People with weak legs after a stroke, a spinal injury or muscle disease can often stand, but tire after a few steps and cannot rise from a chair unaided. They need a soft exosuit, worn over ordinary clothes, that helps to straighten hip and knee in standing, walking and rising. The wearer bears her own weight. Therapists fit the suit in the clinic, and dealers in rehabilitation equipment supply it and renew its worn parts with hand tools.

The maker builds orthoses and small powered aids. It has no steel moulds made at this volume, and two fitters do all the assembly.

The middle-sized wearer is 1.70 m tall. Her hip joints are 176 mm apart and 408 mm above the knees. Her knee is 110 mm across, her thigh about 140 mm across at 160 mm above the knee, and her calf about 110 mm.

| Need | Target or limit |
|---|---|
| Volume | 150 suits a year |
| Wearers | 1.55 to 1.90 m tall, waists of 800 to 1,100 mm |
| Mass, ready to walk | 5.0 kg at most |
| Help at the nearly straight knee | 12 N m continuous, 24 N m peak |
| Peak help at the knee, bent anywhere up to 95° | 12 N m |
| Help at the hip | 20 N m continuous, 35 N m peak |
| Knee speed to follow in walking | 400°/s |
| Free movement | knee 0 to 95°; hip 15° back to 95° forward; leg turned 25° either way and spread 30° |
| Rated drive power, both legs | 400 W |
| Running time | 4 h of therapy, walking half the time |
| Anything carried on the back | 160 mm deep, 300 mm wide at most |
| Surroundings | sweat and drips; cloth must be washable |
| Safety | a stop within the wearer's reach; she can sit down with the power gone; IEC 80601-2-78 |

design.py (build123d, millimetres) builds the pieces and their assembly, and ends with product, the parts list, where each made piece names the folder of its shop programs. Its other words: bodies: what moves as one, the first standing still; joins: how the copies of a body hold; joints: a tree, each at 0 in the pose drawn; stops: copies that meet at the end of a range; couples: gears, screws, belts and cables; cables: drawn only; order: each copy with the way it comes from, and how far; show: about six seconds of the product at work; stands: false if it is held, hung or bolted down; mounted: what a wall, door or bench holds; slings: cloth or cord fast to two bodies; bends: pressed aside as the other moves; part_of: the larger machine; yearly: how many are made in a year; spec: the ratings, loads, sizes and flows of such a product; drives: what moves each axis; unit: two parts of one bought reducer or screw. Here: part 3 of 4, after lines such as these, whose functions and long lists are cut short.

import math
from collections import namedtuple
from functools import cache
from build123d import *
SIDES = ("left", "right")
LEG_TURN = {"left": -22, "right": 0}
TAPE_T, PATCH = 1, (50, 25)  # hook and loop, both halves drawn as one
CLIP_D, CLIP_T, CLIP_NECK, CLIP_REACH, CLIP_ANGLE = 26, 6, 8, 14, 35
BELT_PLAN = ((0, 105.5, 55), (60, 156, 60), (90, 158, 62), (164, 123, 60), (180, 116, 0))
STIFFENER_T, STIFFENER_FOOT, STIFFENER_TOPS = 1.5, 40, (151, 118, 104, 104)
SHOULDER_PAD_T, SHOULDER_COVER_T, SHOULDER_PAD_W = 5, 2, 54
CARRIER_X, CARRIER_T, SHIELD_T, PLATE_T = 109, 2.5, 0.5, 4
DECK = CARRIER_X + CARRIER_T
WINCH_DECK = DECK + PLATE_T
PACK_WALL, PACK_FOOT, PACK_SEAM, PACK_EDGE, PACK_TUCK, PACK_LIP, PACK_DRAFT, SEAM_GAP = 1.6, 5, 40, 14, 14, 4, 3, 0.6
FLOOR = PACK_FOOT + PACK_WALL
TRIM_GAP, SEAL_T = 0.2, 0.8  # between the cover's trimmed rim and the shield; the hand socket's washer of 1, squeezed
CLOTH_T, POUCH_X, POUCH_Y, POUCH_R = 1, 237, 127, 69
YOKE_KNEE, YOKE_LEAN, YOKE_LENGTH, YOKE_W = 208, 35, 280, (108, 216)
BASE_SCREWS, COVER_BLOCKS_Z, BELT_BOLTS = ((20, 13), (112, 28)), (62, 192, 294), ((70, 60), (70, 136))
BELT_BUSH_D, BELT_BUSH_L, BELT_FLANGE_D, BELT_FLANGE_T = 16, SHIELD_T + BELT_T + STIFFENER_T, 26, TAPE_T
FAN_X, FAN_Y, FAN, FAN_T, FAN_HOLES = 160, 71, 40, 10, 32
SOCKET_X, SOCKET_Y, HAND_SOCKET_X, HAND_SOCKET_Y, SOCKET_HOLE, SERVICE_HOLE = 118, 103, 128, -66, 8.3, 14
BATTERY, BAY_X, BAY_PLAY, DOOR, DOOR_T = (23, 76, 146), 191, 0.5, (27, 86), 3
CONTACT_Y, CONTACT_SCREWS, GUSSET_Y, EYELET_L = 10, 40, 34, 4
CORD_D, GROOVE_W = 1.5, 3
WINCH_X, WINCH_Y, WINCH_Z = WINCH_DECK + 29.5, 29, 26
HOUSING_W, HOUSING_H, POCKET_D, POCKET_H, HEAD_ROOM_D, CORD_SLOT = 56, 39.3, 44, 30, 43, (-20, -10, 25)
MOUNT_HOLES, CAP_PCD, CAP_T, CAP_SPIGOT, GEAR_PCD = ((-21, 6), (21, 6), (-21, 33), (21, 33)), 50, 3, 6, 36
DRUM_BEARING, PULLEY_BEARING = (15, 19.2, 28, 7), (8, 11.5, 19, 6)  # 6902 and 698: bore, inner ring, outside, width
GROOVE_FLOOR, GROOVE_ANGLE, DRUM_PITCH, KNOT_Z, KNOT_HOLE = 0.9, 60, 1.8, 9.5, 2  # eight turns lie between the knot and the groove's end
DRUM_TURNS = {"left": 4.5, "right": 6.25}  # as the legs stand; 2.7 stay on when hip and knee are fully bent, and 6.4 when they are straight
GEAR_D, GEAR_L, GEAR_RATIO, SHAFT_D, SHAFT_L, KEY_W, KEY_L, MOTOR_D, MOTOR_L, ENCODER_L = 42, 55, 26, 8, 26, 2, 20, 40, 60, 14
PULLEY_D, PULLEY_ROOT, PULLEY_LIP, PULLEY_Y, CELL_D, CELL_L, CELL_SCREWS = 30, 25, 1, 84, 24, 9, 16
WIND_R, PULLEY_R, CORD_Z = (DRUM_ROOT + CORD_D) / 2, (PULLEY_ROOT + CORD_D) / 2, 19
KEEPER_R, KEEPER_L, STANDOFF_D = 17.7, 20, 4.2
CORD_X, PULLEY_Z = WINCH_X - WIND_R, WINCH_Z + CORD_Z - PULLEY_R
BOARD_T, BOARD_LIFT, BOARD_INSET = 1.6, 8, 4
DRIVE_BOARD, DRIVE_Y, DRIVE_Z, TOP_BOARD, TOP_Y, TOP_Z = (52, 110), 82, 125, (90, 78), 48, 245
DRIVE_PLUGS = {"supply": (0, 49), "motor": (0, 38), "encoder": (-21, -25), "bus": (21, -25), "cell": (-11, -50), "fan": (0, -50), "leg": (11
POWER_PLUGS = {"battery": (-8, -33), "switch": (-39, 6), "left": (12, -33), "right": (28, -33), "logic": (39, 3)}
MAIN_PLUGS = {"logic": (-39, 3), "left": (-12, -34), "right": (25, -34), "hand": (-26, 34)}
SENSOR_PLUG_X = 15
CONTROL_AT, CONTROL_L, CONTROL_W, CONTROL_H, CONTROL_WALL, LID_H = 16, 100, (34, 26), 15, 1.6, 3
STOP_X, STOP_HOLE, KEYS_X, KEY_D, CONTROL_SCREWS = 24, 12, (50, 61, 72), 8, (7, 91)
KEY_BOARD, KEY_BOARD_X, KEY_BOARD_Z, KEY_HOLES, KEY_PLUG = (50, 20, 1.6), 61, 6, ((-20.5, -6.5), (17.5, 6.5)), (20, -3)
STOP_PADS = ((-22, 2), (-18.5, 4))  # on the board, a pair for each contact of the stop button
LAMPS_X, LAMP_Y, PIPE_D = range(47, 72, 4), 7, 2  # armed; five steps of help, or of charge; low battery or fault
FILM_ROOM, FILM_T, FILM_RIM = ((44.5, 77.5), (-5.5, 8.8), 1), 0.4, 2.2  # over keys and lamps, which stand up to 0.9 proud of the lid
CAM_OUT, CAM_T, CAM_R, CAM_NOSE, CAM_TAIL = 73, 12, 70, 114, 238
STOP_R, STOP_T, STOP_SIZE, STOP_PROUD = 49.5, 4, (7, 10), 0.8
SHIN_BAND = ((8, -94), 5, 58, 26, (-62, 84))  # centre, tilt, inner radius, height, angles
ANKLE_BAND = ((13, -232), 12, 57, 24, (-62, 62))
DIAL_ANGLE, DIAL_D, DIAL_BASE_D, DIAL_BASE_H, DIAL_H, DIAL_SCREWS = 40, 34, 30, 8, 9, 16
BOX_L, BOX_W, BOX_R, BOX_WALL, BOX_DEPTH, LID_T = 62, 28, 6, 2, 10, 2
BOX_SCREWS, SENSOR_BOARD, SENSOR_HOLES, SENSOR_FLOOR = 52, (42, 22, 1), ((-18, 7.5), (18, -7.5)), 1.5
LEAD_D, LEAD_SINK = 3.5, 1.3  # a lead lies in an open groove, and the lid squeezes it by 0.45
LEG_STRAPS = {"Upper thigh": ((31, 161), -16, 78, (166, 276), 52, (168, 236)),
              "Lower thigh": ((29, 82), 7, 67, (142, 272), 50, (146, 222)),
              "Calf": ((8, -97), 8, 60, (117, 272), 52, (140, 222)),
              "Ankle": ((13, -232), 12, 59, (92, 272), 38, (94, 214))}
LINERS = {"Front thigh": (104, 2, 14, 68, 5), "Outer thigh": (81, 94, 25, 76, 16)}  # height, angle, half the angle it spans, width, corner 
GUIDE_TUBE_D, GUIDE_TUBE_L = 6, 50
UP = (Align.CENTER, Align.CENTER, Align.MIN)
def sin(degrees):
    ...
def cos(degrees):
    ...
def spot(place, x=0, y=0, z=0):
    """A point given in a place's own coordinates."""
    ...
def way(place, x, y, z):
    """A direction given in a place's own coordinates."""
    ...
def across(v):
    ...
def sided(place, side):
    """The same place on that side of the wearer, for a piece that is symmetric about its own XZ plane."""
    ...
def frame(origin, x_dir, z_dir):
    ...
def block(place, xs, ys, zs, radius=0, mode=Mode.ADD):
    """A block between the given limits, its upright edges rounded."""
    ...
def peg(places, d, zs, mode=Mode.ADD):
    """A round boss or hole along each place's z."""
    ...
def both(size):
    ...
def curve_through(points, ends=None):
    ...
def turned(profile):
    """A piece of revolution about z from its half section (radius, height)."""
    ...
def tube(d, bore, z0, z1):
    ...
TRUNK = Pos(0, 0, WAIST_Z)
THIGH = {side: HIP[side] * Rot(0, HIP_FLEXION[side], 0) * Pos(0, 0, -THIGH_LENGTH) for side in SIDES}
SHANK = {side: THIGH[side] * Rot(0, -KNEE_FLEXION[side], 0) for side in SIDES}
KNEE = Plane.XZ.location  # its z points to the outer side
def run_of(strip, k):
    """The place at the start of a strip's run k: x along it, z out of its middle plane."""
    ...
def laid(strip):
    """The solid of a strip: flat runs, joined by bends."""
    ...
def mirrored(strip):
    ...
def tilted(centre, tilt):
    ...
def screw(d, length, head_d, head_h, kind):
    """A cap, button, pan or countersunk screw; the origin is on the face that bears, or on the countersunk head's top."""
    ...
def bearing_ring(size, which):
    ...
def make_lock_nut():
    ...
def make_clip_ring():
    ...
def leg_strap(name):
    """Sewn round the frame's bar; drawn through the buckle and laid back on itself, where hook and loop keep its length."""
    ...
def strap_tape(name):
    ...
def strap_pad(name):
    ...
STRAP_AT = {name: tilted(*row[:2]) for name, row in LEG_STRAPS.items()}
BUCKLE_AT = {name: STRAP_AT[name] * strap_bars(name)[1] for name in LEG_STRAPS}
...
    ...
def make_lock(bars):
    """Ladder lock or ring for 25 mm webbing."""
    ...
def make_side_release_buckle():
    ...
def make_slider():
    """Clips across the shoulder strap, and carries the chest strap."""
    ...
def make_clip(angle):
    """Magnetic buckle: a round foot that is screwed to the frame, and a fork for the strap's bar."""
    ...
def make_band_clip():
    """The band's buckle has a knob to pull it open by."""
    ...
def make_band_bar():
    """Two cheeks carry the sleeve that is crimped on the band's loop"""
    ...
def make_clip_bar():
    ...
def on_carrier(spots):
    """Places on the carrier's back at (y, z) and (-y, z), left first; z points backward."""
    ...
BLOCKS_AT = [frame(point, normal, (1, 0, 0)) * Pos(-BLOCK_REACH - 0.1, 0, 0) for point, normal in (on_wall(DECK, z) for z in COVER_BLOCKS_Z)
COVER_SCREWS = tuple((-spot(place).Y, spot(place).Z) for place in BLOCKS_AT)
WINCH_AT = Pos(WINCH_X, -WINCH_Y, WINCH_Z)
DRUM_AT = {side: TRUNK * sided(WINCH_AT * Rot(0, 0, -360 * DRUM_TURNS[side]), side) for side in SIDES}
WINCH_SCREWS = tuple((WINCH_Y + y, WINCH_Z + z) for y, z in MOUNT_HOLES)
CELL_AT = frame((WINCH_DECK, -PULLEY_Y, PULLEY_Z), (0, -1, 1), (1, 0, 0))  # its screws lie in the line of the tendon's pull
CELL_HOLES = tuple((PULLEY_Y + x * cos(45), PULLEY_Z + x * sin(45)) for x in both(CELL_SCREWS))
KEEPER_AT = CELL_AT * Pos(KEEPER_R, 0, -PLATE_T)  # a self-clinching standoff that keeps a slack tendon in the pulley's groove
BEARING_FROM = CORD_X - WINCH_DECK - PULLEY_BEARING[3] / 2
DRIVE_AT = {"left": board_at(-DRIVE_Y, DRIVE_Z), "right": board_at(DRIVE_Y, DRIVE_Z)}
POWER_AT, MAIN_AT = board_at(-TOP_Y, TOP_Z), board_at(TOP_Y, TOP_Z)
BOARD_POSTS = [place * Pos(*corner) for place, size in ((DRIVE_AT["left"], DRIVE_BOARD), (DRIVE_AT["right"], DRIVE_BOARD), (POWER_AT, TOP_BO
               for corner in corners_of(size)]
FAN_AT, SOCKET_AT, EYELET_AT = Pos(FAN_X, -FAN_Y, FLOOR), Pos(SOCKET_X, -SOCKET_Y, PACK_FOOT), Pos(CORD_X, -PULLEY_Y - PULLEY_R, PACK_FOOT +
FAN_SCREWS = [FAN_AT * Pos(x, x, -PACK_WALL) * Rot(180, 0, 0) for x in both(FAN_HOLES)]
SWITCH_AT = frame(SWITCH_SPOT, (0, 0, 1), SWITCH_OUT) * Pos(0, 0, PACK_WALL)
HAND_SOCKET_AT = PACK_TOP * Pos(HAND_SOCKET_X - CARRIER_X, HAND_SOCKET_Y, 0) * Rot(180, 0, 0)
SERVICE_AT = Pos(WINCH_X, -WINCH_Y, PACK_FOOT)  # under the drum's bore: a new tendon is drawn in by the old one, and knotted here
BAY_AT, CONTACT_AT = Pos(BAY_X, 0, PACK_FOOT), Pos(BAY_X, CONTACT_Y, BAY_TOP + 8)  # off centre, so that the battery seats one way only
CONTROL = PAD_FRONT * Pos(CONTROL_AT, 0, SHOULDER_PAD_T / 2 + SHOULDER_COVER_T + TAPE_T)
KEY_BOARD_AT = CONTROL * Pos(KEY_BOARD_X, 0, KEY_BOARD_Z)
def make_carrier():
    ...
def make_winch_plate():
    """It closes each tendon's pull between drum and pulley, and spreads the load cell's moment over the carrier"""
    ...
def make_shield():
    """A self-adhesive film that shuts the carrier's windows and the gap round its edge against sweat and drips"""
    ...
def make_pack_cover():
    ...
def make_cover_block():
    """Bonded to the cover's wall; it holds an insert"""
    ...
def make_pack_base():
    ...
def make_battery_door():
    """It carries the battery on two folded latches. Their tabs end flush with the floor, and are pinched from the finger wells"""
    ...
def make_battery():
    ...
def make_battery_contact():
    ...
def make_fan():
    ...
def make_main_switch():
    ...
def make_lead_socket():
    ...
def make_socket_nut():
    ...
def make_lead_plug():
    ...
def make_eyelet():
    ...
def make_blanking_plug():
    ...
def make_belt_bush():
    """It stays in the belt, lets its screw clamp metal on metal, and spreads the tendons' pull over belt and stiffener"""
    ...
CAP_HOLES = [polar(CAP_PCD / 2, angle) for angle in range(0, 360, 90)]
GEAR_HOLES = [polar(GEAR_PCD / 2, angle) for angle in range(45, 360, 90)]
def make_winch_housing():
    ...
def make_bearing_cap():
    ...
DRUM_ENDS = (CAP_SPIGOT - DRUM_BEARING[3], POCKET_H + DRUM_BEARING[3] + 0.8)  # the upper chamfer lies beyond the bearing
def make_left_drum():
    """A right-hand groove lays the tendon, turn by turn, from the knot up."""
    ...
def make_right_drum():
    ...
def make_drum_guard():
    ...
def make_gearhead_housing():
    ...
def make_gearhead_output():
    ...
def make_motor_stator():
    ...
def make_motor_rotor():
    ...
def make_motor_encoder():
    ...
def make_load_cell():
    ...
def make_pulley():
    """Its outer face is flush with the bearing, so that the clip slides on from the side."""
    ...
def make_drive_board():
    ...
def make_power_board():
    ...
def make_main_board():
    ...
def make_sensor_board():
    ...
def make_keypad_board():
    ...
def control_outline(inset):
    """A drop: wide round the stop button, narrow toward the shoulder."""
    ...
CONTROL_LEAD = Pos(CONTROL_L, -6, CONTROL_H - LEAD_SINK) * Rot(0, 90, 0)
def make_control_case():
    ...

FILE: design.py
def make_control_lid():
    with BuildPart() as part:
        extrude(control_outline(0), amount=3)
        fillet(part.faces().sort_by(Axis.Z)[-1].edges(), 2)
        extrude(control_outline(CONTROL_WALL + 0.3), amount=-1.2)
        extrude(control_outline(CONTROL_WALL + 1.5), amount=-1.2, mode=Mode.SUBTRACT)
        block(Pos(CONTROL_L, spot(CONTROL_LEAD).Y, 0), (-10, 0), both(LEAD_D + 1), (-2, 0), mode=Mode.SUBTRACT)
        peg(Pos(STOP_X, 0, 0), STOP_HOLE + 0.3, (0, 3), Mode.SUBTRACT)
        peg([Pos(x, 0, 0) for x in KEYS_X], KEY_D + 1, (0, 3), Mode.SUBTRACT)
        peg([Pos(x, LAMP_Y, 0) for x in LAMPS_X], PIPE_D + 0.2, (0, 3), Mode.SUBTRACT)
        peg([Pos(x, 0, 0) for x in CONTROL_SCREWS], 2.6, (0, 3), Mode.SUBTRACT)
        peg([Pos(x, 0, 0) for x in CONTROL_SCREWS], 4.8, (LID_SEAT, 3), Mode.SUBTRACT)
    return part.part


def make_light_pipe():
    r, foot = PIPE_D / 2, KEY_BOARD_Z + KEY_BOARD[2] + 1.5 - CONTROL_H - LID_H
    return turned([(0, foot), (r, foot), (r, 0), (r + 0.4, 0), (r + 0.2, 0.4), (0, 0.5)])


def make_key_film():
    """A shallow tray of soft, clear film over keys and lamps; its rim sticks to the lid"""
    xs, ys, high = FILM_ROOM
    with BuildPart() as part:
        for rim, top in ((FILM_RIM, FILM_T), (FILM_T, high + FILM_T)):
            block(Pos(), (xs[0] - rim, xs[1] + rim), (ys[0] - rim, ys[1] + rim), (0, top), 1.5 + rim)
        block(Pos(), xs, ys, (0, high), 1.5, Mode.SUBTRACT)
    return part.part


def make_stop_button():
    r = STOP_HOLE / 2
    return turned([(0, -13), (r - 1, -13), (r - 1, -8), (r, -8), (r, 0), (r + 2, 0), (r + 2, 1.5), (4, 1.5), (4, 3), (8.5, 3), (8.5, 4.5), (6, 6), (0, 6.5)])


def make_stop_nut():
    with BuildPart() as part:
        with BuildSketch():
            RegularPolygon(7, 6, major_radius=False)
            Circle(STOP_HOLE / 2, mode=Mode.SUBTRACT)
        extrude(amount=-2.5)
    return part.part


def make_key_switch():
    with BuildPart() as part:
        Box(6, 6, 3.5, align=UP)
        add(turned([(0, 3), (1.75, 3), (1.75, 7), (KEY_D / 2, 7), (KEY_D / 2, 10.5), (KEY_D / 2 - 0.8, 11.3), (0, 11.3)]))
    return part.part


# Every machine screw has a locking patch, but for the fans', whose nuts lock themselves.
SCREWS = {"Mount screw with thread lock": "ISO7380 M4x14", "Belt screw": "ISO10642 M4x12", "Gearhead screw": "ISO4762 M3x16", "Cap screw": "ISO4762 M3x10", "Board screw": "ISO7380 M3x8",
          "Base screw": "ISO7380 M3x8", "Cover screw": "ISO7380 M3x8", "Fan screw": "ISO7380 M3x16", "Contact screw": "TAPPING 2.9x9.5", "Control screw": "TAPPING 2.2x6.5",
          "Keypad screw": "TAPPING 2.2x6.5", "Sensor screw": "TAPPING 2.2x6.5", "Lid screw": "TAPPING 2.2x6.5", "Buckle screw": "ISO10642 M4x12", "Knee screw with thread lock": "ISO10642 M4x12",
          "Dial screw": "ISO10642 M3x12", "Liner screw": "TAPPING 2.9x6.5"}
HEADS = {("ISO7380", 3): (5.7, 1.65, "button"), ("ISO7380", 4): (7.6, 2.2, "button"), ("ISO4762", 3): (5.5, 3, "cap"), ("ISO4762", 4): (7, 4, "cap"),
         ("ISO10642", 3): (6.72, 1.86, "sunk"), ("ISO10642", 4): (8.96, 2.48, "sunk"), ("TAPPING", 2.2): (4.2, 1.83, "pan"), ("TAPPING", 2.9): (5.5, 2.41, "pan")}


def make_screw(name):
    standard, size = name.split()
    d, length = map(float, size.lstrip("M").split("x"))
    return screw(d, length, *HEADS[standard, d])


# Every piece that is cut flat from cloth, webbing, foam or rubber, and how it lies
STRIPS = {
    "Waist belt": WAIST_BELT, "Belt stiffener": BELT_STIFFENER, "Belt pad": BELT_PAD, "Yoke": YOKE, "Pouch": POUCH, "Back pad": BACK_PAD,
    "Left shoulder pad": SHOULDER_PAD, "Right shoulder pad": mirrored(SHOULDER_PAD), "Left shoulder cover": SHOULDER_COVER, "Right shoulder cover": mirrored(SHOULDER_COVER),
    **{f"{side.title()} {name}": strip for side in SIDES for name, strip in
       (("shoulder strap", SHOULDER_STRAP[side]), ("chest strap", CHEST_STRAP[side]), ("belt strap", BELT_STRAP[side]), ("hip strap", hip_strap(side)), ("hip band", hip_band(side)))},
    "Left guide tab": GUIDE_TAB, "Right guide tab": mirrored(GUIDE_TAB), "Anchor strap": ANCHOR_STRAP, "Tendon guide": TENDON_GUIDE, **POUCH_BINDINGS,
    **{f"{name} strap": leg_strap(name) for name in LEG_STRAPS}, **{f"{name} pad": strap_pad(name) for name in LEG_STRAPS},
    **{f"{name} liner": thigh_liner(name) for name in LINERS}, "Shin liner": shin_liner(SHIN_BAND), "Ankle liner": shin_liner(ANKLE_BAND),
}
TAPES = {"Belt hook and loop": LAP_TAPE, **{f"{name} hook and loop": strap_tape(name) for name in LEG_STRAPS}}


def make_cloth(name):
    with BuildPart() as part:
        add(laid((STRIPS | TAPES)[name]))
    return part.part


def make_insert(d):
    return tube(d + 1, d, -6, 0)


def make_clinch_nut():
    return turned([(2, -0.9), (2.7, -0.9), (2.7, 0), (3.95, 0), (3.95, 2), (2, 2)])


# ---------------------------------------------------------------- Where each copy lies

Copy = namedtuple("Copy", "body side place")
FLIP = Rot(180, 0, 0)
LINK_AT = {"thigh": THIGH, "shank": SHANK}
LINK_OF = {name: "thigh" if name in THIGH_STRAPS else "shank" for name in LEG_STRAPS}
BOX_AT, SEATS = {"thigh": THIGH_BOX_AT, "shank": SHANK_BOX_AT}, {"thigh": THIGH_SEATS, "shank": SHANK_SEATS}
GEAR_AT, PULLEY_AT = WINCH_AT * Pos(0, 0, HOUSING_H), CELL_AT * Pos(0, 0, BEARING_FROM)
MOTOR_AT, LID_AT = GEAR_AT * Pos(0, 0, GEAR_L), CONTROL * Pos(0, 0, CONTROL_H)
BELT_IN = BELT_PLAN[0][1] - STIFFENER_T - DECK


def on_trunk(*places):
    return [Copy("trunk", None, TRUNK * place) for place in places]


def each_side(body, *places):
    """Copies at these places of the left side and at the same places of the right."""
    return [Copy(body if body == "trunk" else f"{side} {body}", side, LINK_AT.get(body, {}).get(side, TRUNK) * sided(place, side)) for side in SIDES for place in places]


def each_link(places):
    return [copy for link in LINK_AT for copy in each_side(link, *places(link))]


def round_leg(name):
    """A strap or pad of the left leg serves the right leg upside down."""
    return [Copy(f"{side} {LINK_OF[name]}", side, LINK_AT[LINK_OF[name]][side] * STRAP_AT[name] * turn) for side, turn in zip(SIDES, (Pos(), FLIP))]


def from_front(spots, depth=-CARRIER_T):
    return on_trunk(*[place * Pos(0, 0, depth) * FLIP for place in on_carrier(spots)])


COPIES = {
    **{name: on_trunk(Pos()) for name in ("Carrier", "Winch plate", "Shield", "Pack base", "Pack cover", "Waist belt", "Belt stiffener", "Belt pad", "Back pad", "Pouch", "Yoke",
                                          "Belt hook and loop", *POUCH_BINDINGS)},
    "Seam binding": each_side("trunk", SEAM_BINDING_AT),
    "Yoke binding": each_side("trunk", YOKE_BINDING_AT),
    "Belt pad patch": each_side("trunk", *BELT_PATCHES),
    "Back pad patch": each_side("trunk", *BACK_PATCHES),
    "Control patch": on_trunk(CONTROL * Pos(CONTROL_L / 2, 0, -TAPE_T)),
    **{f"{side.title()} {name}": on_trunk(Pos()) for side in SIDES for name in ("shoulder pad", "shoulder cover", "shoulder strap", "chest strap", "belt strap", "hip strap")},
    **{f"{side.title()} hip band": [Copy("trunk", side, Pos())] for side in SIDES},
    **{f"{side.title()} {link} frame": [Copy(f"{side} {link}", side, LINK_AT[link][side])] for side in SIDES for link in LINK_AT},
    **{f"{side.title()} {name}": [Copy(f"{side} thigh", side, THIGH[side])] for side in SIDES for name in ("channel liner", "guide tab")},
    **{f"{name} {kind}": round_leg(name) for name in LEG_STRAPS for kind in ("strap", "pad", "hook and loop")},
    **{f"{name} liner": each_side("thigh", thigh_liner_at(name)) for name in LINERS},
    "Shin liner": each_side("shank", tilted(*SHIN_BAND[:2])),
    "Ankle liner": each_side("shank", tilted(*ANKLE_BAND[:2])),
    "Knee pin": each_side("thigh", KNEE * Pos(0, 0, KNEE_IN)),
    "Knee cap": each_side("thigh", KNEE * Pos(0, 0, KNEE_OUT - KNEE_CAP_T)),
    "Knee screw with thread lock": each_side("thigh", KNEE * Pos(0, 0, KNEE_OUT)),
    "Knee bush": each_side("shank", KNEE * Pos(0, 0, CAM_OUT + CAM_T / 2), KNEE * Pos(0, 0, CAM_OUT - CAM_T / 2) * FLIP),
    "Knee stop": each_side("thigh", STOP_AT * Pos(0, 0, -STOP_PROUD)),
    "Liner screw": each_side("thigh", LINER_SCREW_AT),
    "Knee pad": each_side("thigh", KNEE * Pos(0, 0, KNEE_IN) * FLIP),
    "Sensor board": each_link(lambda link: [BOX_AT[link] * Pos(0, 0, SENSOR_FLOOR - BOX_DEPTH)]),
    "Sensor screw": each_link(lambda link: [BOX_AT[link] * Pos(x, y, SENSOR_FLOOR + SENSOR_BOARD[2] - BOX_DEPTH) for x, y in SENSOR_HOLES]),
    "Sensor lid": each_link(lambda link: [BOX_AT[link]]),
    "Lid screw": each_link(lambda link: [BOX_AT[link] * Pos(x, 0, LID_SEAT) for x in both(BOX_SCREWS)]),
    "Strap buckle": [copy for name in LEG_STRAPS for copy in each_side(LINK_OF[name], BUCKLE_AT[name])],
    "Strap buckle bar": [copy for name in LEG_STRAPS for copy in each_side(LINK_OF[name], BUCKLE_AT[name])],
    "Band buckle": each_side("thigh", HIP_CLIP_AT),
    "Band buckle bar": each_side("thigh", HIP_CLIP_AT),
    "Buckle insert": each_link(SEATS.get),

    "Buckle screw": each_link(lambda link: [seat * Pos(0, 0, CLIP_T) for seat in SEATS[link]]),
    "Dial housing": each_side("shank", DIAL_AT),
    "Dial knob": [copy._replace(body=f"{copy.side} dial") for copy in each_side("shank", DIAL_AT * Pos(0, 0, DIAL_BASE_H + 0.1))],
    "Dial screw": each_side("shank", *[DIAL_AT * Pos(x, 0, -DIAL_SINK) * FLIP for x in both(DIAL_SCREWS)]),
    "Guide swivel": each_side("thigh", SWIVEL_AT),
    "Guide block": each_side("thigh", SHEAVE_AT),
    "Guide sheave": each_side("thigh", SHEAVE_AT),  # it turns on its own ball race inside the block
    "Guide tube": each_side("trunk", GUIDE_TUBE_AT),
    "Band crimp": [Copy("trunk", side, RING_AT[side]) for side in SIDES],
    "Tendon guide": each_side("trunk", Pos(0, -GUIDE_Y, 0)),
    "Anchor strap": each_side("trunk", TOP_LOCK),
    "Ladder lock": each_side("trunk", TOP_LOCK, FOOT_LOCK),
    "Strap ring": [Copy("trunk", side, RING_AT[side]) for side in SIDES],
    "Chest slider": each_side("trunk", SLIDER_AT),
    "Front buckle": on_trunk(CHEST_BUCKLE, BELT_BUCKLE),
    "Belt screw": from_front(BELT_BOLTS, BELT_IN - BELT_FLANGE_T),
    "Belt bush": on_trunk(*[place * Pos(0, 0, BELT_IN) for place in on_carrier(BELT_BOLTS)]),
    "Clinch nut": on_trunk(*on_carrier(BELT_BOLTS)),
    "Winch housing": each_side("trunk", WINCH_AT),
    "Bearing cap": each_side("trunk", WINCH_AT),
    "Drum guard": each_side("trunk", WINCH_AT),
    **{f"{side.title()} drum": [Copy(f"{side} drum", side, DRUM_AT[side])] for side in SIDES},
    "Drum bearing outer": each_side("trunk", WINCH_AT * Pos(0, 0, DRUM_ENDS[0]), WINCH_AT * Pos(0, 0, POCKET_H)),
    "Drum bearing inner": each_side("drum", WINCH_AT * Pos(0, 0, DRUM_ENDS[0]), WINCH_AT * Pos(0, 0, POCKET_H)),
    "Gearhead housing": each_side("trunk", GEAR_AT),
    "Gearhead output": [Copy(f"{side} drum", side, DRUM_AT[side] * Pos(0, 0, HOUSING_H)) for side in SIDES],
    "Motor stator": each_side("trunk", MOTOR_AT),
    "Motor rotor": each_side("rotor", MOTOR_AT),
    "Motor encoder": each_side("trunk", MOTOR_AT * Pos(0, 0, MOTOR_L)),
    "Gearhead screw": each_side("trunk", *[WINCH_AT * Pos(*p, POCKET_H) * FLIP for p in GEAR_HOLES]),
    "Cap screw": each_side("trunk", *[WINCH_AT * Pos(*p, -CAP_T) * FLIP for p in CAP_HOLES]),
    "Mount screw with thread lock": from_front(WINCH_SCREWS + CELL_HOLES),
    "Load cell": each_side("trunk", CELL_AT),
    "Pulley": each_side("pulley", PULLEY_AT * Pos(0, 0, PULLEY_BEARING[3] / 2)),
    "Pulley bearing outer": each_side("pulley", PULLEY_AT),
    "Pulley bearing inner": each_side("trunk", PULLEY_AT),
    "Pulley clip": each_side("trunk", PULLEY_AT * Pos(0, 0, PULLEY_BEARING[3] + 0.07)),
    "Keeper": each_side("trunk", KEEPER_AT),
    "Standoff": on_trunk(*[post * Pos(0, 0, -BOARD_LIFT) for post in BOARD_POSTS]),
    "Board screw": on_trunk(*[post * Pos(0, 0, BOARD_T) for post in BOARD_POSTS]),
    "Drive board": on_trunk(*DRIVE_AT.values()),
    "Power board": on_trunk(POWER_AT),
    "Main board": on_trunk(MAIN_AT),
    "Base insert": from_front(BASE_SCREWS, 0),
    "Base screw": from_front(BASE_SCREWS),
    "Cover block": each_side("trunk", *BLOCKS_AT),
    "Cover insert": from_front(COVER_SCREWS, 0),
    "Cover screw": from_front(COVER_SCREWS),
    "Fan": each_side("trunk", FAN_AT),
    "Fan screw": each_side("trunk", *FAN_SCREWS),
    "Fan nut": each_side("trunk", *[FAN_AT * Pos(x, x, FAN_T) for x in both(FAN_HOLES)]),
    "Lead socket": each_side("trunk", SOCKET_AT),
    "Socket nut": each_side("trunk", SOCKET_AT * Pos(0, 0, PACK_WALL)),
    "Lead plug": each_side("trunk", SOCKET_AT * Pos(0, 0, -2.5)),
    "Tendon eyelet": each_side("trunk", EYELET_AT),
    "Battery": on_trunk(BAY_AT * Pos(0, 0, DOOR_T)),
    "Battery door": on_trunk(BAY_AT),
    "Battery contact": on_trunk(CONTACT_AT),
    "Contact screw": on_trunk(*[CONTACT_AT * Pos(0, y, 2) for y in both(CONTACT_SCREWS)]),
    "Main switch": on_trunk(SWITCH_AT),
    "Blanking plug": each_side("trunk", SERVICE_AT),
    "Hand socket": on_trunk(HAND_SOCKET_AT * Pos(0, 0, -SEAL_T)),
    "Hand socket seal": on_trunk(HAND_SOCKET_AT * Pos(0, 0, -SEAL_T)),
    "Hand socket nut": on_trunk(HAND_SOCKET_AT * Pos(0, 0, PACK_WALL)),
    "Hand plug": on_trunk(HAND_SOCKET_AT * Pos(0, 0, -SEAL_T - 2.5)),
    "Light pipe": on_trunk(*[LID_AT * Pos(x, LAMP_Y, LID_H) for x in LAMPS_X]),
    "Key film": on_trunk(LID_AT * Pos(0, 0, LID_H)),
    "Control case": on_trunk(CONTROL),
    "Control lid": on_trunk(LID_AT),
    "Control screw": on_trunk(*[LID_AT * Pos(x, 0, LID_SEAT) for x in CONTROL_SCREWS]),
    "Keypad board": on_trunk(KEY_BOARD_AT),
    "Keypad screw": on_trunk(*[KEY_BOARD_AT * Pos(x, y, KEY_BOARD[2]) for x, y in KEY_HOLES]),
    "Key switch": on_trunk(*[KEY_BOARD_AT * Pos(x - KEY_BOARD_X, 0, KEY_BOARD[2]) for x in KEYS_X]),
    "Stop button": on_trunk(LID_AT * Pos(STOP_X, 0, LID_H)),
    "Stop nut": on_trunk(LID_AT * Pos(STOP_X, 0, 0)),
}


def copies(name, piece):
    return [copy.place * piece for copy in COPIES[name]]


def named(*names, on=None):
    """The names of the copies of these pieces; on: a side or a body."""
    return [f"{name}-{k}" for name in names for k, copy in enumerate(COPIES[name], 1) if on in (None, copy.side, copy.body)]


def place_of(copy):
    name, k = copy.rsplit("-", 1)
    return COPIES[name][int(k) - 1].place


# ---------------------------------------------------------------- Cables

BEND = 3.3  # bend radius, in diameters


def routed(corners, d, place=TRUNK):
    """Points and directions along straight runs with round corners."""
    points = [spot(place, *corner) for corner in corners]
    runs = [(b - a).normalized() for a, b in zip(points, points[1:])]
    steps = [(points[0], runs[0])]
    for point, before, after in zip(points[1:], runs, runs[1:]):
        half = before.get_angle(after) / 2
        reach = BEND * d * sin(half) / cos(half)
        steps += [(point - before * reach, before), (point + (after - before).normalized() * BEND * d * (1 / cos(half) - 1), before + after), (point + after * reach, after)]
    steps.append((points[-1], runs[-1]))
    return [steps[0]] + [step for last, step in zip(steps, steps[1:]) if (step[0] - last[0]).length > 0.5]


def along(curve, count, start=0, end=1):
    return [(curve @ t, curve % t) for t in (start + (end - start) * k / count for k in range(count + 1))]


def through_tube(place):
    return [(spot(place, 0, 0, z), way(place, 0, 0, 1)) for z in both(GUIDE_TUBE_L + 2)]


def on_side(steps, side, place):
    """Steps of the left side, given in a link's own coordinates, as they lie on that side."""
    flip = across if side == "right" else Vector
    return [(spot(place, *flip(Vector(point))), way(place, *flip(Vector(direction)))) for point, direction in steps]


def cable(d, finish, *runs):
    return {"d": d, "finish": finish, "through": [[body, list(point), list(direction.normalized())] for body, steps in runs for point, direction in steps]}


def wire(d, corners, finish="black rubber"):
    return cable(d, finish, ("trunk", routed(corners, d)))


def taut(*runs):
    """Runs on several bodies, with a straight span from each to the next."""
    for (_, before), (_, after) in zip(runs, runs[1:]):
        span = after[0][0] - before[-1][0]
        if span.length > 35:
            before.append((before[-1][0] + span.normalized() * 12, span))
            after.insert(0, (after[0][0] - span.normalized() * 12, span))
    return runs


def tendon(side):
    wraps = [((WINCH_X - WIND_R * cos(a), -WINCH_Y - WIND_R * sin(a), WINCH_Z + KNOT_Z + DRUM_PITCH * (DRUM_TURNS[side] + a / 360)), (sin(a), -cos(a), DRUM_PITCH / math.tau / WIND_R))
             for a in range(round(-360 * DRUM_TURNS[side]), 1, 45)]
    pulley = [((CORD_X, -PULLEY_Y - PULLEY_R * sin(a), PULLEY_Z + PULLEY_R * cos(a)), (0, -cos(a), -sin(a))) for a in (0, 45, 90)]
    buttock = [(spot(EYELET_AT, 0, 0, -6), (0, 0, -1)), ((CORD_X + 9, -GUIDE_Y - 12, -76), (0.05, 0.13, -1)), *through_tube(GUIDE_TUBE_AT)]
    sheave = [(spot(SHEAVE_AT) + way(SHEAVE_AT, 0, 0, 1).cross(run) * -SHEAVE_R, run) for run in (-SPANS[0], SPANS[1])]
    thigh = [(sheave[0][0] + SPANS[0] * 10, -SPANS[0]), *sheave, (spot(MOUTHS[0], 0, 0, 2) - SPANS[1] * 3, SPANS[1]), *along(RIDGE_WAY, 10, 0.05)]
    shank = [*[on_cam(angle) for angle in range(CAM_NOSE + 6, CAM_EXIT, 20)], *along(SHANK_WAY, 12)]
    trunk = on_side(wraps + pulley + buttock, side, TRUNK)
    return cable(CORD_D, "#6b3a32 plastic", (f"{side} drum", trunk[:1]),
                 *taut(("trunk", trunk[1:]), (f"{side} thigh", on_side(thigh, side, THIGH[side])), (f"{side} shank", on_side(shank, side, SHANK[side]))))


COIL_R, COIL_PITCH = 6.5, 18
COIL_WAY = {"left": ((131, -99, -55), (130, -103, -99), (111, -112, -146), (77, -124, -180), (22, -137, -216)),
            "right": ((126, 101, -58), (136, 110, -105), (152, 128, -160), (170, 152, -222))}


def into_box(box, end):
    """A lead from beside the mouth of its plug on a sensor board to the box's end wall."""
    return [(spot(box, end * (SENSOR_PLUG_X + 5.5), end * 3.8, -4.2), way(box, -1, -0.74, -0.8 * end)),
            *[(spot(box * lead_hole(end), 0, 0, z), way(box, -1, 0, 0)) for z in (-1.5, 2)]]


def coiled_lead(side):
    groove = on_side([*along(LEAD_GROOVE, 4), *into_box(THIGH_BOX_AT, 1)[::-1]], side, THIGH[side])
    middle = curve_through([spot(TRUNK * sided(SOCKET_AT, side), 0, 0, -29), *[spot(TRUNK, *p) for p in COIL_WAY[side]]])
    turns = round(middle.length / COIL_PITCH)

    def coil(t):
        swell_out = sin(90 * min(1, t * turns / 1.5, (1 - t) * turns / 1.5)) ** 2
        return spot(frame(middle @ t, (0, -1, 0), middle % t) * Rot(0, 0, 360 * turns * t), COIL_R * swell_out)

    steps = [(coil(t), coil(min(t + 0.001, 1)) - coil(max(t - 0.001, 0))) for t in (k / turns / 4 for k in range(4 * turns + 1))]
    return cable(LEAD_D, "black rubber", ("trunk", steps), (f"{side} thigh", groove))


KNEE_BOW = {"left": 20, "right": 15}


def knee_lead(side):
    """Both are 132 long between the boxes, which stand 122 apart when the knee is straight; the rest bows outward."""
    out = KNEE_OUT + KNEE_BOW[side]
    thigh = [*into_box(THIGH_BOX_AT, -1), ((6, -out, 28), (-0.35, 0, -1))]
    shank = [((-4, -out, -18), (-0.5, 0, -1)), *into_box(SHANK_BOX_AT, 1)[::-1]]
    return cable(LEAD_D, "black rubber", (f"{side} thigh", on_side(thigh, side, THIGH[side])), (f"{side} shank", on_side(shank, side, SHANK[side])))


def plug_at(board_place, plug, x, shift=0):
    """A point over a board's plug, at that x of the trunk."""
    return (x, *tuple(spot(board_place, plug[0] + shift, plug[1]))[1:])


PLUG_X, WIRE_D, PAIR = CARRIER_X + BOARD_LIFT + BOARD_T + 2, 2.2, (("red rubber", 2.5), ("black rubber", -2.5))


def bridge(start, end, x, *between):
    """From one plug out to the level x, along that level, and in to another plug."""
    return [plug_at(*start[:2], PLUG_X, *start[2:]), plug_at(*start[:2], x, *start[2:]), *[(x, *p) for p in between], plug_at(*end[:2], x, *end[2:]), plug_at(*end[:2], PLUG_X, *end[2:])]


def pack_wires(side):
    sense, drive = -1 if side == "left" else 1, DRIVE_AT[side]
    into = lambda plug, x: [plug_at(drive, DRIVE_PLUGS[plug], x), plug_at(drive, DRIVE_PLUGS[plug], PLUG_X)]
    rising = lambda plug, x, z: [(x, plug_at(drive, DRIVE_PLUGS[plug], x)[1], z), *into(plug, x)]
    top = spot(MOTOR_AT).Z + MOTOR_L + ENCODER_L / 2
    return [*[wire(WIRE_D, bridge((POWER_AT, POWER_PLUGS[side], shift), (drive, DRIVE_PLUGS["supply"], -shift), 134 - sense * shift, *[(55, 201)] * (side == "right")), finish)
              for finish, shift in PAIR],
            wire(4, [(WINCH_X, sense * (WINCH_Y + MOTOR_D / 2 - 1), into("motor", 0)[0][2]), *into("motor", WINCH_X)]),
            wire(3, [(WINCH_X + 12, sense * (WINCH_Y + 12), top), (WINCH_X + 26, sense * (WINCH_Y + 26), top), *into("encoder", WINCH_X + 26)]),
            wire(3, bridge((MAIN_AT, MAIN_PLUGS[side]), (drive, DRIVE_PLUGS["bus"]), 152, (into("bus", 0)[0][1], 200 if side == "left" else 190))),
            wire(2, [(WINCH_DECK + 5, sense * PULLEY_Y, PULLEY_Z + CELL_D / 2 - 1), (WINCH_DECK + 5, sense * PULLEY_Y, 51), *rising("cell", 131, 60)]),
            *[wire(1, [(x + shift / 4, y + shift / 4, z) for x, y, z in [(FAN_X, sense * (FAN_Y + FAN / 2 - 1), FLOOR + 7), (FAN_X, sense * (FAN_Y + FAN / 2 + 6), FLOOR + 7),
                                                                       *rising("fan", FAN_X, 60)]], finish) for finish, shift in PAIR],
            wire(2.5, [(SOCKET_X, sense * SOCKET_Y, PACK_FOOT + 10), (SOCKET_X, sense * SOCKET_Y, 30), (150, sense * SOCKET_Y, 34), *rising("leg", 150, 60)])]


def power_wires():
    """The leads of the switch and of the hand socket lie in long loops, so that they are plugged in with the cover 150 mm off."""
    contact = spot(CONTACT_AT)
    battery = [wire(WIRE_D, [(contact.X, contact.Y + shift, contact.Z + 4), (contact.X, contact.Y + shift, TOP_Z + POWER_PLUGS["battery"][1]),
                             *[plug_at(POWER_AT, POWER_PLUGS["battery"], x, shift) for x in (160 - shift, PLUG_X)]], finish) for finish, shift in PAIR]
    _, y, z = plug_at(POWER_AT, POWER_PLUGS["switch"], 0)
    switch = []
    for tab in both(7):
        start, bend = (spot(SWITCH_AT, tab, 0, -reach) for reach in (16, 46))
        switch.append(wire(WIRE_D, [start, bend, (164, bend.Y, bend.Z), (164, -20 - tab / 2, bend.Z), (164, -20 - tab / 2, z - tab / 2), (164, y, z - tab / 2), (PLUG_X, y, z - tab / 2)], "red rubber"))
    stop = [cable(1, "red rubber", ("trunk", routed([(STOP_X + 4, y + pad - 3, KEY_BOARD_Z + 2.4), (KEY_BOARD_X + x, y + pad, KEY_BOARD_Z + 2.2)], 1, TRUNK * CONTROL)))
            for x, y in STOP_PADS for pad in both(4.2)]
    socket, hand = spot(HAND_SOCKET_AT, 0, 0, 10), plug_at(MAIN_AT, MAIN_PLUGS["hand"], 152)
    return [*battery, *switch, *stop, wire(3, bridge((POWER_AT, POWER_PLUGS["logic"]), (MAIN_AT, MAIN_PLUGS["logic"]), 134)),
            wire(3, [socket, (socket.X, socket.Y, 294), (152, -46, 294), (152, 56, 294), (152, 56, 262), hand, (PLUG_X, *hand[1:])])]


def control_lead():
    """From the hand control over the left shoulder, and through the yoke to its plug on the pack."""
    lie = (SHOULDER_PAD_T + LEAD_D) / 2 + SHOULDER_COVER_T + 1
    start = [(spot(CONTROL, KEY_BOARD_X + KEY_PLUG[0] + 4.5, -5, KEY_BOARD_Z + KEY_BOARD[2] + 2.4), way(CONTROL, 1, -0.15, 0.55)), (spot(CONTROL * CONTROL_LEAD, 0, 0, -2), way(CONTROL, 1, 0, 0))]
    over = [(spot(run_of(SHOULDER_PAD, k), x, 0, lie), way(run_of(SHOULDER_PAD, k), 1, 0, 0)) for k, x in ((1, 0), (1, 28), (2, 0), (2, 24), (3, 0), (3, 50))]
    plug = spot(HAND_SOCKET_AT, 0, 0, -30)
    corner = spot(YOKE_AT, (POUCH_X - CLOTH_T + (ON_YOKE + lie) * cos(YOKE_LEAN) - plug.X - 1) / sin(YOKE_LEAN), -HAND_SOCKET_Y, ON_YOKE + lie)
    down = routed([over[-1][0], corner, plug], LEAD_D, Pos())
    return cable(LEAD_D, "black rubber", ("trunk", on_side(start + over + down[1:], "left", TRUNK)))


if __name__ == "__main__":
    assembly = Compound(children=[
        *copies("Carrier", make_carrier()),  # Carrier
        *copies("Winch plate", make_winch_plate()),  # Winch plate
        *copies("Shield", make_shield()),  # Shield
        *copies("Pack base", make_pack_base()),  # Pack base
        *copies("Pack cover", make_pack_cover()),  # Pack cover
        *copies("Cover block", make_cover_block()),  # Cover block
        *copies("Battery door", make_battery_door()),  # Battery door
        *copies("Winch housing", make_winch_housing()),  # Winch housing
        *copies("Bearing cap", make_bearing_cap()),  # Bearing cap
        *copies("Left drum", make_left_drum()),  # Left drum
        *copies("Right drum", make_right_drum()),  # Right drum
        *copies("Drum guard", make_drum_guard()),  # Drum guard
        *copies("Pulley", make_pulley()),  # Pulley
        *copies("Belt bush", make_belt_bush()),  # Belt bush
        *copies("Drive board", make_drive_board()),  # Drive board
        *copies("Power board", make_power_board()),  # Power board
        *copies("Main board", make_main_board()),  # Main board
        *copies("Sensor board", make_sensor_board()),  # Sensor board
        *copies("Keypad board", make_keypad_board()),  # Keypad board
        *copies("Control case", make_control_case()),  # Control case
        *copies("Control lid", make_control_lid()),  # Control lid
        *copies("Waist belt", make_waist_belt()),  # Waist belt
        *copies("Belt stiffener", make_belt_stiffener()),  # Belt stiffener
        *copies("Belt pad", make_cloth("Belt pad")),  # Belt pad
        *copies("Yoke", make_yoke()),  # Yoke
        *copies("Pouch", make_cloth("Pouch")),  # Pouch
        *copies("Pouch top binding", make_cloth("Pouch top binding")),  # Pouch top binding
        *copies("Pouch foot binding", make_cloth("Pouch foot binding")),  # Pouch foot binding
        *copies("Seam binding", make_binding(SEAM_BINDING_L)),  # Seam binding
        *copies("Yoke binding", make_binding(YOKE_BINDING_L)),  # Yoke binding
        *copies("Back pad", make_cloth("Back pad")),  # Back pad
        *copies("Left shoulder pad", make_cloth("Left shoulder pad")),  # Left shoulder pad
        *copies("Right shoulder pad", make_cloth("Right shoulder pad")),  # Right shoulder pad
        *copies("Left shoulder cover", make_cloth("Left shoulder cover")),  # Left shoulder cover
        *copies("Right shoulder cover", make_cloth("Right shoulder cover")),  # Right shoulder cover
        *copies("Left shoulder strap", make_cloth("Left shoulder strap")),  # Left shoulder strap
        *copies("Right shoulder strap", make_cloth("Right shoulder strap")),  # Right shoulder strap
        *copies("Left chest strap", make_cloth("Left chest strap")),  # Left chest strap
        *copies("Right chest strap", make_cloth("Right chest strap")),  # Right chest strap
        *copies("Left belt strap", make_cloth("Left belt strap")),  # Left belt strap
        *copies("Right belt strap", make_cloth("Right belt strap")),  # Right belt strap
        *copies("Left hip band", make_cloth("Left hip band")),  # Left hip band
        *copies("Right hip band", make_cloth("Right hip band")),  # Right hip band
        *copies("Anchor strap", make_cloth("Anchor strap")),  # Anchor strap
        *copies("Left hip strap", make_cloth("Left hip strap")),  # Left hip strap
        *copies("Right hip strap", make_cloth("Right hip strap")),  # Right hip strap
        *copies("Tendon guide", make_cloth("Tendon guide")),  # Tendon guide
        *copies("Left guide tab", make_cloth("Left guide tab")),  # Left guide tab
        *copies("Right guide tab", make_cloth("Right guide tab")),  # Right guide tab
        *copies("Upper thigh strap", make_cloth("Upper thigh strap")),  # Upper thigh strap
        *copies("Upper thigh pad", make_cloth("Upper thigh pad")),  # Upper thigh pad
        *copies("Lower thigh strap", make_cloth("Lower thigh strap")),  # Lower thigh strap
        *copies("Lower thigh pad", make_cloth("Lower thigh pad")),  # Lower thigh pad
        *copies("Calf strap", make_cloth("Calf strap")),  # Calf strap
        *copies("Calf pad", make_cloth("Calf pad")),  # Calf pad
        *copies("Ankle strap", make_cloth("Ankle strap")),  # Ankle strap
        *copies("Ankle pad", make_cloth("Ankle pad")),  # Ankle pad
        *copies("Front thigh liner", make_cloth("Front thigh liner")),  # Front thigh liner
        *copies("Outer thigh liner", make_cloth("Outer thigh liner")),  # Outer thigh liner
        *copies("Shin liner", make_cloth("Shin liner")),  # Shin liner
        *copies("Ankle liner", make_cloth("Ankle liner")),  # Ankle liner
        *copies("Left thigh frame", make_left_thigh_frame()),  # Left thigh frame
        *copies("Right thigh frame", make_right_thigh_frame()),  # Right thigh frame
        *copies("Left shank frame", make_left_shank_frame()),  # Left shank frame
        *copies("Right shank frame", make_right_shank_frame()),  # Right shank frame
        *copies("Knee pin", make_knee_pin()),  # Knee pin
        *copies("Knee cap", make_knee_cap()),  # Knee cap
        *copies("Knee stop", make_knee_stop()),  # Knee stop
        *copies("Knee pad", make_knee_pad()),  # Knee pad
        *copies("Sensor lid", make_sensor_lid()),  # Sensor lid
        *copies("Gearhead housing", make_gearhead_housing()),  # Gearhead housing
        *copies("Gearhead output", make_gearhead_output()),  # Gearhead output
        *copies("Motor stator", make_motor_stator()),  # Motor stator
        *copies("Motor rotor", make_motor_rotor()),  # Motor rotor
        *copies("Motor encoder", make_motor_encoder()),  # Motor encoder
        *copies("Drum bearing outer", bearing_ring(DRUM_BEARING, "outer")),  # Drum bearing outer
        *copies("Drum bearing inner", bearing_ring(DRUM_BEARING, "inner")),  # Drum bearing inner
        *copies("Pulley bearing outer", bearing_ring(PULLEY_BEARING, "outer")),  # Pulley bearing outer
        *copies("Pulley bearing inner", bearing_ring(PULLEY_BEARING, "inner")),  # Pulley bearing inner
        *copies("Pulley clip", make_clip_ring()),  # Pulley clip
        *copies("Load cell", make_load_cell()),  # Load cell
        *copies("Battery", make_battery()),  # Battery
        *copies("Battery contact", make_battery_contact()),  # Battery contact
        *copies("Fan", make_fan()),  # Fan
        *copies("Main switch", make_main_switch()),  # Main switch
        *copies("Stop button", make_stop_button()),  # Stop button
        *copies("Stop nut", make_stop_nut()),  # Stop nut
        *copies("Key switch", make_key_switch()),  # Key switch
        *copies("Lead socket", make_lead_socket()),  # Lead socket
        *copies("Socket nut", make_socket_nut()),  # Socket nut
        *copies("Lead plug", make_lead_plug()),  # Lead plug
        *copies("Tendon eyelet", make_eyelet()),  # Tendon eyelet
        *copies("Blanking plug", make_blanking_plug()),  # Blanking plug
        *copies("Hand socket", make_lead_socket()),  # Hand socket
        *copies("Hand socket seal", tube(11, 8, 0, SEAL_T)),  # Hand socket seal
        *copies("Hand socket nut", make_socket_nut()),  # Hand socket nut
        *copies("Hand plug", make_lead_plug()),  # Hand plug
        *copies("Light pipe", make_light_pipe()),  # Light pipe
        *copies("Key film", make_key_film()),  # Key film
        *copies("Knee bush", make_knee_bush()),  # Knee bush
        *copies("Dial housing", make_dial_housing()),  # Dial housing
        *copies("Dial knob", make_dial_knob()),  # Dial knob
        *copies("Left channel liner", make_channel_liner("left")),  # Left channel liner
        *copies("Right channel liner", make_channel_liner("right")),  # Right channel liner
        *copies("Guide tube", make_guide_tube()),  # Guide tube
        *copies("Guide swivel", make_guide_swivel()),  # Guide swivel
        *copies("Guide block", make_guide_block()),  # Guide block
        *copies("Guide sheave", make_guide_sheave()),  # Guide sheave
        *copies("Band crimp", make_band_crimp()),  # Band crimp
        *copies("Belt hook and loop", make_cloth("Belt hook and loop")),  # Belt hook and loop
        *copies("Upper thigh hook and loop", make_cloth("Upper thigh hook and loop")),  # Upper thigh hook and loop
        *copies("Lower thigh hook and loop", make_cloth("Lower thigh hook and loop")),  # Lower thigh hook and loop
        *copies("Calf hook and loop", make_cloth("Calf hook and loop")),  # Calf hook and loop
        *copies("Ankle hook and loop", make_cloth("Ankle hook and loop")),  # Ankle hook and loop
        *copies("Belt pad patch", make_patch()),  # Belt pad patch
        *copies("Back pad patch", make_patch()),  # Back pad patch
        *copies("Control patch", make_patch()),  # Control patch
        *copies("Strap buckle", make_clip(CLIP_ANGLE)),  # Strap buckle
        *copies("Strap buckle bar", make_clip_bar()),  # Strap buckle bar
        *copies("Band buckle", make_band_clip()),  # Band buckle
        *copies("Band buckle bar", make_band_bar()),  # Band buckle bar
        *copies("Ladder lock", make_lock(3)),  # Ladder lock
        *copies("Strap ring", make_lock(2)),  # Strap ring
        *copies("Chest slider", make_slider()),  # Chest slider
        *copies("Front buckle", make_side_release_buckle()),  # Front buckle
        *copies("Standoff", tube(STANDOFF_D, 3, 0, BOARD_LIFT)),  # Standoff
        *copies("Keeper", tube(STANDOFF_D, 3, 0, KEEPER_L)),  # Keeper
        *copies("Clinch nut", make_clinch_nut()),  # Clinch nut
        *copies("Fan nut", make_lock_nut()),  # Fan nut
        *copies("Base insert", make_insert(3)),  # Base insert
        *copies("Cover insert", make_insert(3)),  # Cover insert
        *copies("Buckle insert", make_insert(4)),  # Buckle insert
        *copies("Mount screw with thread lock", make_screw(SCREWS["Mount screw with thread lock"])),  # Mount screw with thread lock
        *copies("Belt screw", make_screw(SCREWS["Belt screw"])),  # Belt screw
        *copies("Gearhead screw", make_screw(SCREWS["Gearhead screw"])),  # Gearhead screw
        *copies("Cap screw", make_screw(SCREWS["Cap screw"])),  # Cap screw
        *copies("Board screw", make_screw(SCREWS["Board screw"])),  # Board screw
        *copies("Base screw", make_screw(SCREWS["Base screw"])),  # Base screw
        *copies("Cover screw", make_screw(SCREWS["Cover screw"])),  # Cover screw
        *copies("Fan screw", make_screw(SCREWS["Fan screw"])),  # Fan screw
        *copies("Contact screw", make_screw(SCREWS["Contact screw"])),  # Contact screw
        *copies("Control screw", make_screw(SCREWS["Control screw"])),  # Control screw
        *copies("Keypad screw", make_screw(SCREWS["Keypad screw"])),  # Keypad screw
        *copies("Sensor screw", make_screw(SCREWS["Sensor screw"])),  # Sensor screw
        *copies("Lid screw", make_screw(SCREWS["Lid screw"])),  # Lid screw
        *copies("Buckle screw", make_screw(SCREWS["Buckle screw"])),  # Buckle screw
        *copies("Knee screw with thread lock", make_screw(SCREWS["Knee screw with thread lock"])),  # Knee screw with thread lock
        *copies("Dial screw", make_screw(SCREWS["Dial screw"])),  # Dial screw
        *copies("Liner screw", make_screw(SCREWS["Liner screw"])),  # Liner screw
    ])


def made(material, finish, *names, **more):
    return {name: {"folder": name.lower().replace(" ", "_"), "material": material, "finish": finish, **more} for name in names}


def bought(name, grams, finish, material, **more):
    return {"bought": name, "grams": grams, "finish": finish, "material": material, **more}


def thread(d, pitch, start, end, male=False):
    return {"male": male, "d": d, "pitch": pitch, "from": list(start), "to": list(end)}


def joined(how, first, second, on=None):
    """Each copy of the first piece with its own copy of the second, or with the only one."""
    a, b = named(first, on=on), named(second, on=on) or named(second)
    return [[copy, b[k * len(b) // len(a)], how] for k, copy in enumerate(a)]


def put(names, direction, travel):
    return {"put": names, "from": list(direction), "travel": travel}


def put_each(names, travel, direction=(0, 0, 1)):
    """One step a copy, each coming along its own axis."""
    return [put([name], way(place_of(name), *direction), travel) for name in names]


def threaded(*names):
    return [{"put": [name], "in_place": "threaded"} for name in names]


def group(name, steps, direction=None, travel=0):
    return [{"group": name, "steps": steps}, put([f"@{name}"], direction, travel) if direction else {"put": [f"@{name}"]}]


AHEAD, BEHIND, ABOVE, BELOW = (-1, 0, 0), (1, 0, 0), (0, 0, 1), (0, 0, -1)
GEARMOTOR = "brushless motor 24 V 200 W 40 mm, 0.22 N m, 9200 rpm, with Hall sensors, encoder 2048 and planetary gearbox 26:1"
GEARMOTOR_PARTS = ("Gearhead housing", "Gearhead output", "Motor stator", "Motor rotor", "Motor encoder")
DIAL, STRAP_BUCKLE, BAND_BUCKLE = "lace dial 34 mm with ratchet, holds 700 N", "magnetic buckle for 25 mm webbing, cranked", "magnetic buckle for a 25 mm band, with crimp sleeve"
STOP, SOCKET, HAND_SOCKET = "emergency stop button 12 mm, latching, two normally closed contacts, 30 V 1 A", "panel socket M8, 4 poles, with nut", "sealed panel socket M8, 8 poles, with nut"
SOCKET_THREADS, NUT_THREADS, PLUG_THREADS = ([thread(8, 0.5, (0, 0, 0), (0, 0, 7), True), thread(8, 1, (0, 0, -2), (0, 0, -8), True)], [thread(8, 0.5, (0, 0, 0), (0, 0, 2.5))],
                                             [thread(8, 1, (0, 0, 0), (0, 0, -5.5))])
GUIDE_BLOCK, BEARING_PTFE = "swivel pulley block with 16 mm ball-bearing sheave and webbing eye, working load 900 N", "bearing-grade PTFE with 25% carbon and graphite"
FRAME_BLACK, CLOTH_BLACK = "#2b2b2d plastic", "#1f1f21 fabric"

WEBBING = [name for name in STRIPS if name.endswith(("strap", "guide", "tab", "cover", "binding"))] + ["Seam binding", "Yoke binding"]
PADS = [name for name in STRIPS if name.endswith(("pad", "liner"))]


def winch_steps(side):
    one = lambda *names: named(*names, on=side)
    lower, upper = zip(one("Drum bearing outer"), one("Drum bearing inner"))
    return group(f"{side} winch", [
        {"put": one("Winch housing")}, put(one(*GEARMOTOR_PARTS), ABOVE, 30), put(one("Gearhead screw"), BELOW, 50),
        *group(f"{side} drum set", [{"put": one(f"{side.title()} drum")}, put(list(upper), ABOVE, 12), put(list(lower), BELOW, 12)], BELOW, 45),
        put(one("Drum guard"), BELOW, 30), put(one("Bearing cap"), BELOW, 15), put(one("Cap screw"), BELOW, 12)], BEHIND, 80)


def pulley_steps(side):
    one = lambda *names: named(*names, on=side)
    return [*group(f"{side} pulley", [{"put": one("Pulley")}, put(one("Pulley bearing outer", "Pulley bearing inner"), BEHIND, 10)], BEHIND, 15), *put_each(one("Pulley clip"), 12, (-1, 0, 0))]


def link_steps(side, link):
    """A frame with its sensor, buckles and liners."""
    on = lambda *names: named(*names, on=f"{side} {link}")
    out, buckles = way(LINK_AT[link][side], 0, -1 if side == "left" else 1, 0), zip(on("Strap buckle", "Band buckle"), on("Strap buckle bar", "Band buckle bar"))
    steps = [{"put": on(f"{side.title()} {link} frame")}, *put_each(on("Buckle insert"), 10), put(on("Sensor board"), out, 15), put(on("Sensor screw"), out, 20),
             put(on("Sensor lid"), out, 5), put(on("Lid screw"), out, 10)]
    for buckle, insert in zip(buckles, on("Buckle insert")):
        steps.append(put(list(buckle), way(place_of(insert), 0, 0, 1), 15))
    steps += put_each(on("Buckle screw"), 15)
    if link == "thigh":
        return steps + [*threaded(*on(f"{side.title()} channel liner")), *put_each(on("Liner screw"), 10), put(on("Knee stop"), way(place_of(on("Knee stop")[0]), 0, 0, -1), 12),
                        *put_each(on("Front thigh liner", "Outer thigh liner"), 20, BEHIND)]
    return steps + [*put_each(on("Knee bush"), 10), put(on("Dial housing") + named("Dial knob", on=side), way(place_of(on("Dial housing")[0]), 0, 0, 1), 20),
                    *put_each(on("Dial screw"), 15), *put_each(on("Shin liner", "Ankle liner"), 40, BEHIND)]


def orthosis_steps(side):
    one, out = lambda *names: named(*names, on=side), way(THIGH[side], 0, -1 if side == "left" else 1, 0)
    steps = [*link_steps(side, "thigh"), *group(f"{side} lower frame", link_steps(side, "shank"), way(SHANK[side], cos(202), 0, sin(202)), 120),
             put(one("Knee pin"), -out, 35), put(one("Knee cap"), out, 8), put(one("Knee screw with thread lock"), out, 15), put(one("Knee pad"), -out, 10)]
    for name in LEG_STRAPS:
        steps += [*threaded(*one(f"{name} strap")), put(one(f"{name} hook and loop"), way(place_of(one(f"{name} strap")[0]), 0, 0, 1), 28), *put_each(one(f"{name} pad"), 30, AHEAD)]
    steps += [put(one("Guide swivel", "Guide block", "Guide sheave"), way(place_of(one("Guide block")[0]), 0, 0, 1), 10), *threaded(f"{side.title()} guide tab-1")]
    return group(f"{side} orthosis", steps, way(THIGH[side], 0, 0, -1), 150)


CONTROL_UP = way(CONTROL, 0, 0, 1)
ORDER = [
    {"put": named("Carrier")}, put(named("Standoff"), AHEAD, 12), put(named("Clinch nut"), BEHIND, 5),
    *group("plate", [{"put": named("Winch plate")}, put(named("Keeper"), AHEAD, 25)], BEHIND, 15),
    *winch_steps("left"), *winch_steps("right"), put(named("Load cell"), BEHIND, 10), put(named("Mount screw with thread lock"), AHEAD, 18), *pulley_steps("left"), *pulley_steps("right"),
    put(named("Drive board", "Power board", "Main board"), BEHIND, 70), put(named("Board screw"), BEHIND, 10),
    *group("base", [{"put": named("Pack base")}, put(named("Base insert"), AHEAD, 10), put(named("Fan"), ABOVE, 40), put(named("Fan screw"), BELOW, 18), put(named("Fan nut"), ABOVE, 6),
                    put(named("Lead socket"), BELOW, 15), put(named("Socket nut"), ABOVE, 12), put(named("Tendon eyelet"), ABOVE, 10), put(named("Blanking plug"), BELOW, 8),
                    put(named("Battery contact"), ABOVE, 20), put(named("Contact screw"), ABOVE, 12)], BELOW, 200), put(named("Base screw"), AHEAD, 12),
    *group("cover", [{"put": named("Pack cover")}, put(named("Cover block"), AHEAD, 15), put(named("Cover insert"), AHEAD, 10),
                     *put_each(named("Main switch"), 22), *put_each(named("Hand socket seal", "Hand socket"), 15, BELOW),
                     *put_each(named("Hand socket nut"), 12)], BEHIND, 150),
    put(named("Cover screw"), AHEAD, 12), put(named("Shield"), AHEAD, 10), put(named("Back pad patch"), AHEAD, 10), *put_each(named("Hand plug"), 10, BELOW),
    # The harness is sewn whole, slid over the drive unit, and bolted on; here its pieces come one by one
    *group("belt", [{"put": named("Waist belt")}, put(named("Belt hook and loop"), BELOW, 80), put(named("Belt stiffener"), BELOW, 150), put(named("Belt bush"), AHEAD, 15),
                    *put_each(named("Belt pad patch"), 10, BELOW), put(named("Tendon guide"), BELOW, 30), *put_each(named("Guide tube"), 10, AHEAD)], AHEAD, 60),
    put(named("Belt screw"), AHEAD, 20), put(named("Belt pad"), BELOW, 180), put(named("Back pad"), AHEAD, 40),
    *group("bag", [{"put": named("Pouch")}, put(named(*POUCH_BINDINGS), BEHIND, 40), *put_each(named("Seam binding"), 10), put(named("Yoke"), ABOVE, 70), *put_each(named("Yoke binding"), 10),
                   put(named("Left shoulder pad", "Right shoulder pad"), way(YOKE_AT, 0, 0, 1), 20), put(named("Left shoulder cover", "Right shoulder cover"), ABOVE, 30)], (1, 0, 0.2), 120),
    *put_each(named("Ladder lock"), 15), *threaded(*named("Anchor strap", "Left shoulder strap", "Right shoulder strap")), *put_each(named("Chest slider"), 15),
    put(named("Front buckle"), AHEAD, 20), *threaded(*named("Left chest strap", "Right chest strap", "Left belt strap", "Right belt strap")),
    *put_each(named("Strap ring"), 15), *threaded(*named("Left hip strap", "Right hip strap")),
    put(named("Control patch"), CONTROL_UP, 10), put(named("Control case"), CONTROL_UP, 20),
    *group("keypad", [{"put": named("Keypad board")}, put(named("Key switch"), CONTROL_UP, 10)], CONTROL_UP, 15), put(named("Keypad screw"), CONTROL_UP, 15),
    *group("control lid", [{"put": named("Control lid")}, put(named("Stop button"), CONTROL_UP, 16), put(named("Stop nut"), -CONTROL_UP, 15),
                           put(named("Light pipe"), CONTROL_UP, 12), put(named("Key film"), CONTROL_UP, 10)], CONTROL_UP, 15),
    put(named("Control screw"), CONTROL_UP, 10),
    *orthosis_steps("left"), *orthosis_steps("right"), *threaded(*named("Left hip band", "Right hip band")), *put_each(named("Band crimp"), 10, BEHIND),
    put(named("Lead plug"), BELOW, 10), put(named("Battery"), BELOW, 160), put(named("Battery door"), BELOW, 30),
]


def side_joins(side):
    one, title = lambda name: named(name, on=side), side.title()
    thigh, shank = f"{title} thigh frame-1", f"{title} shank frame-1"
    (top_lock, foot_lock), tab = one("Ladder lock"), f"{title} guide tab-1"
    joins = [[*one("Tendon guide"), *one("Guide tube"), "sew"],  # the tube lies in a sewn sleeve
             [tab, *one("Upper thigh strap"), "sew"], [tab, *one("Guide swivel"), "tie"], [*one("Band crimp"), f"{title} hip band-1", "crimp"],
             [f"{title} shoulder pad-1", "Yoke-1", "sew"], [f"{title} shoulder cover-1", f"{title} shoulder pad-1", "sew"],
             [f"{title} shoulder strap-1", f"{title} shoulder pad-1", "sew"], [f"{title} belt strap-1", *one("Anchor strap"), "sew"],
             # "tie": webbing goes round a bar and is stitched to itself, or is pinched by a lock or buckle that sets it; the bands' loops are crimped
             [f"{title} shoulder strap-1", top_lock, "tie"], [*one("Anchor strap"), top_lock, "tie"], [*one("Anchor strap"), foot_lock, "tie"],
             [f"{title} hip strap-1", foot_lock, "tie"], [f"{title} hip strap-1", *one("Strap ring"), "tie"], [f"{title} hip band-1", *one("Strap ring"), "tie"],
             [*one("Band buckle bar"), f"{title} hip band-1", "crimp"], [*one("Chest slider"), f"{title} shoulder strap-1", "clamp"],
             [f"{title} chest strap-1", *one("Chest slider"), "tie"], [f"{title} chest strap-1", "Front buckle-1", "tie"], [f"{title} belt strap-1", "Front buckle-2", "tie"],
             # The knee's pad and the liners are self-adhesive, and are wiped clean.
             *[[copy, thigh, "glue"] for copy in named("Knee stop", "Knee pad", "Front thigh liner", "Outer thigh liner", on=side)],
             *[[copy, shank, "glue"] for copy in named("Shin liner", "Ankle liner", on=side)], *[[copy, shank, "press"] for copy in one("Knee bush")]]
    for name, buckle_bar in zip(LEG_STRAPS, one("Strap buckle bar")):
        strap, = one(f"{name} strap")  # stitched round the frame's bar, and turned back round the buckle's on to its hook and loop
        joins += [[strap, f"{title} {LINK_OF[name]} frame-1", "tie"], [strap, buckle_bar, "tie"], [*one(f"{name} pad"), strap, "sew"], [*one(f"{name} hook and loop"), strap, "sew"]]
    return joins + [[copy, f"{title} {link} frame-1", "press"] for link in LINK_AT for copy in named("Buckle insert", on=f"{side} {link}")]


def hinge(name, on, copy, **more):
    return {"name": name, "type": "hinge", "on": on, "moves": name, "at": list(spot(place_of(copy))), "axis": list(way(place_of(copy), 0, 0, 1)), **more}


HIP_AXES = {"left": ("lean", "tilt"), "right": ("tilt", "lean")}  # about the upright, and sideways


def squared(side):
    """The leg turned straight ahead, and a little outward."""
    twist, spread = HIP_AXES[side]
    return {f"{side} hip.{twist}": LEG_TURN[side], f"{side} hip.{spread}": -3}
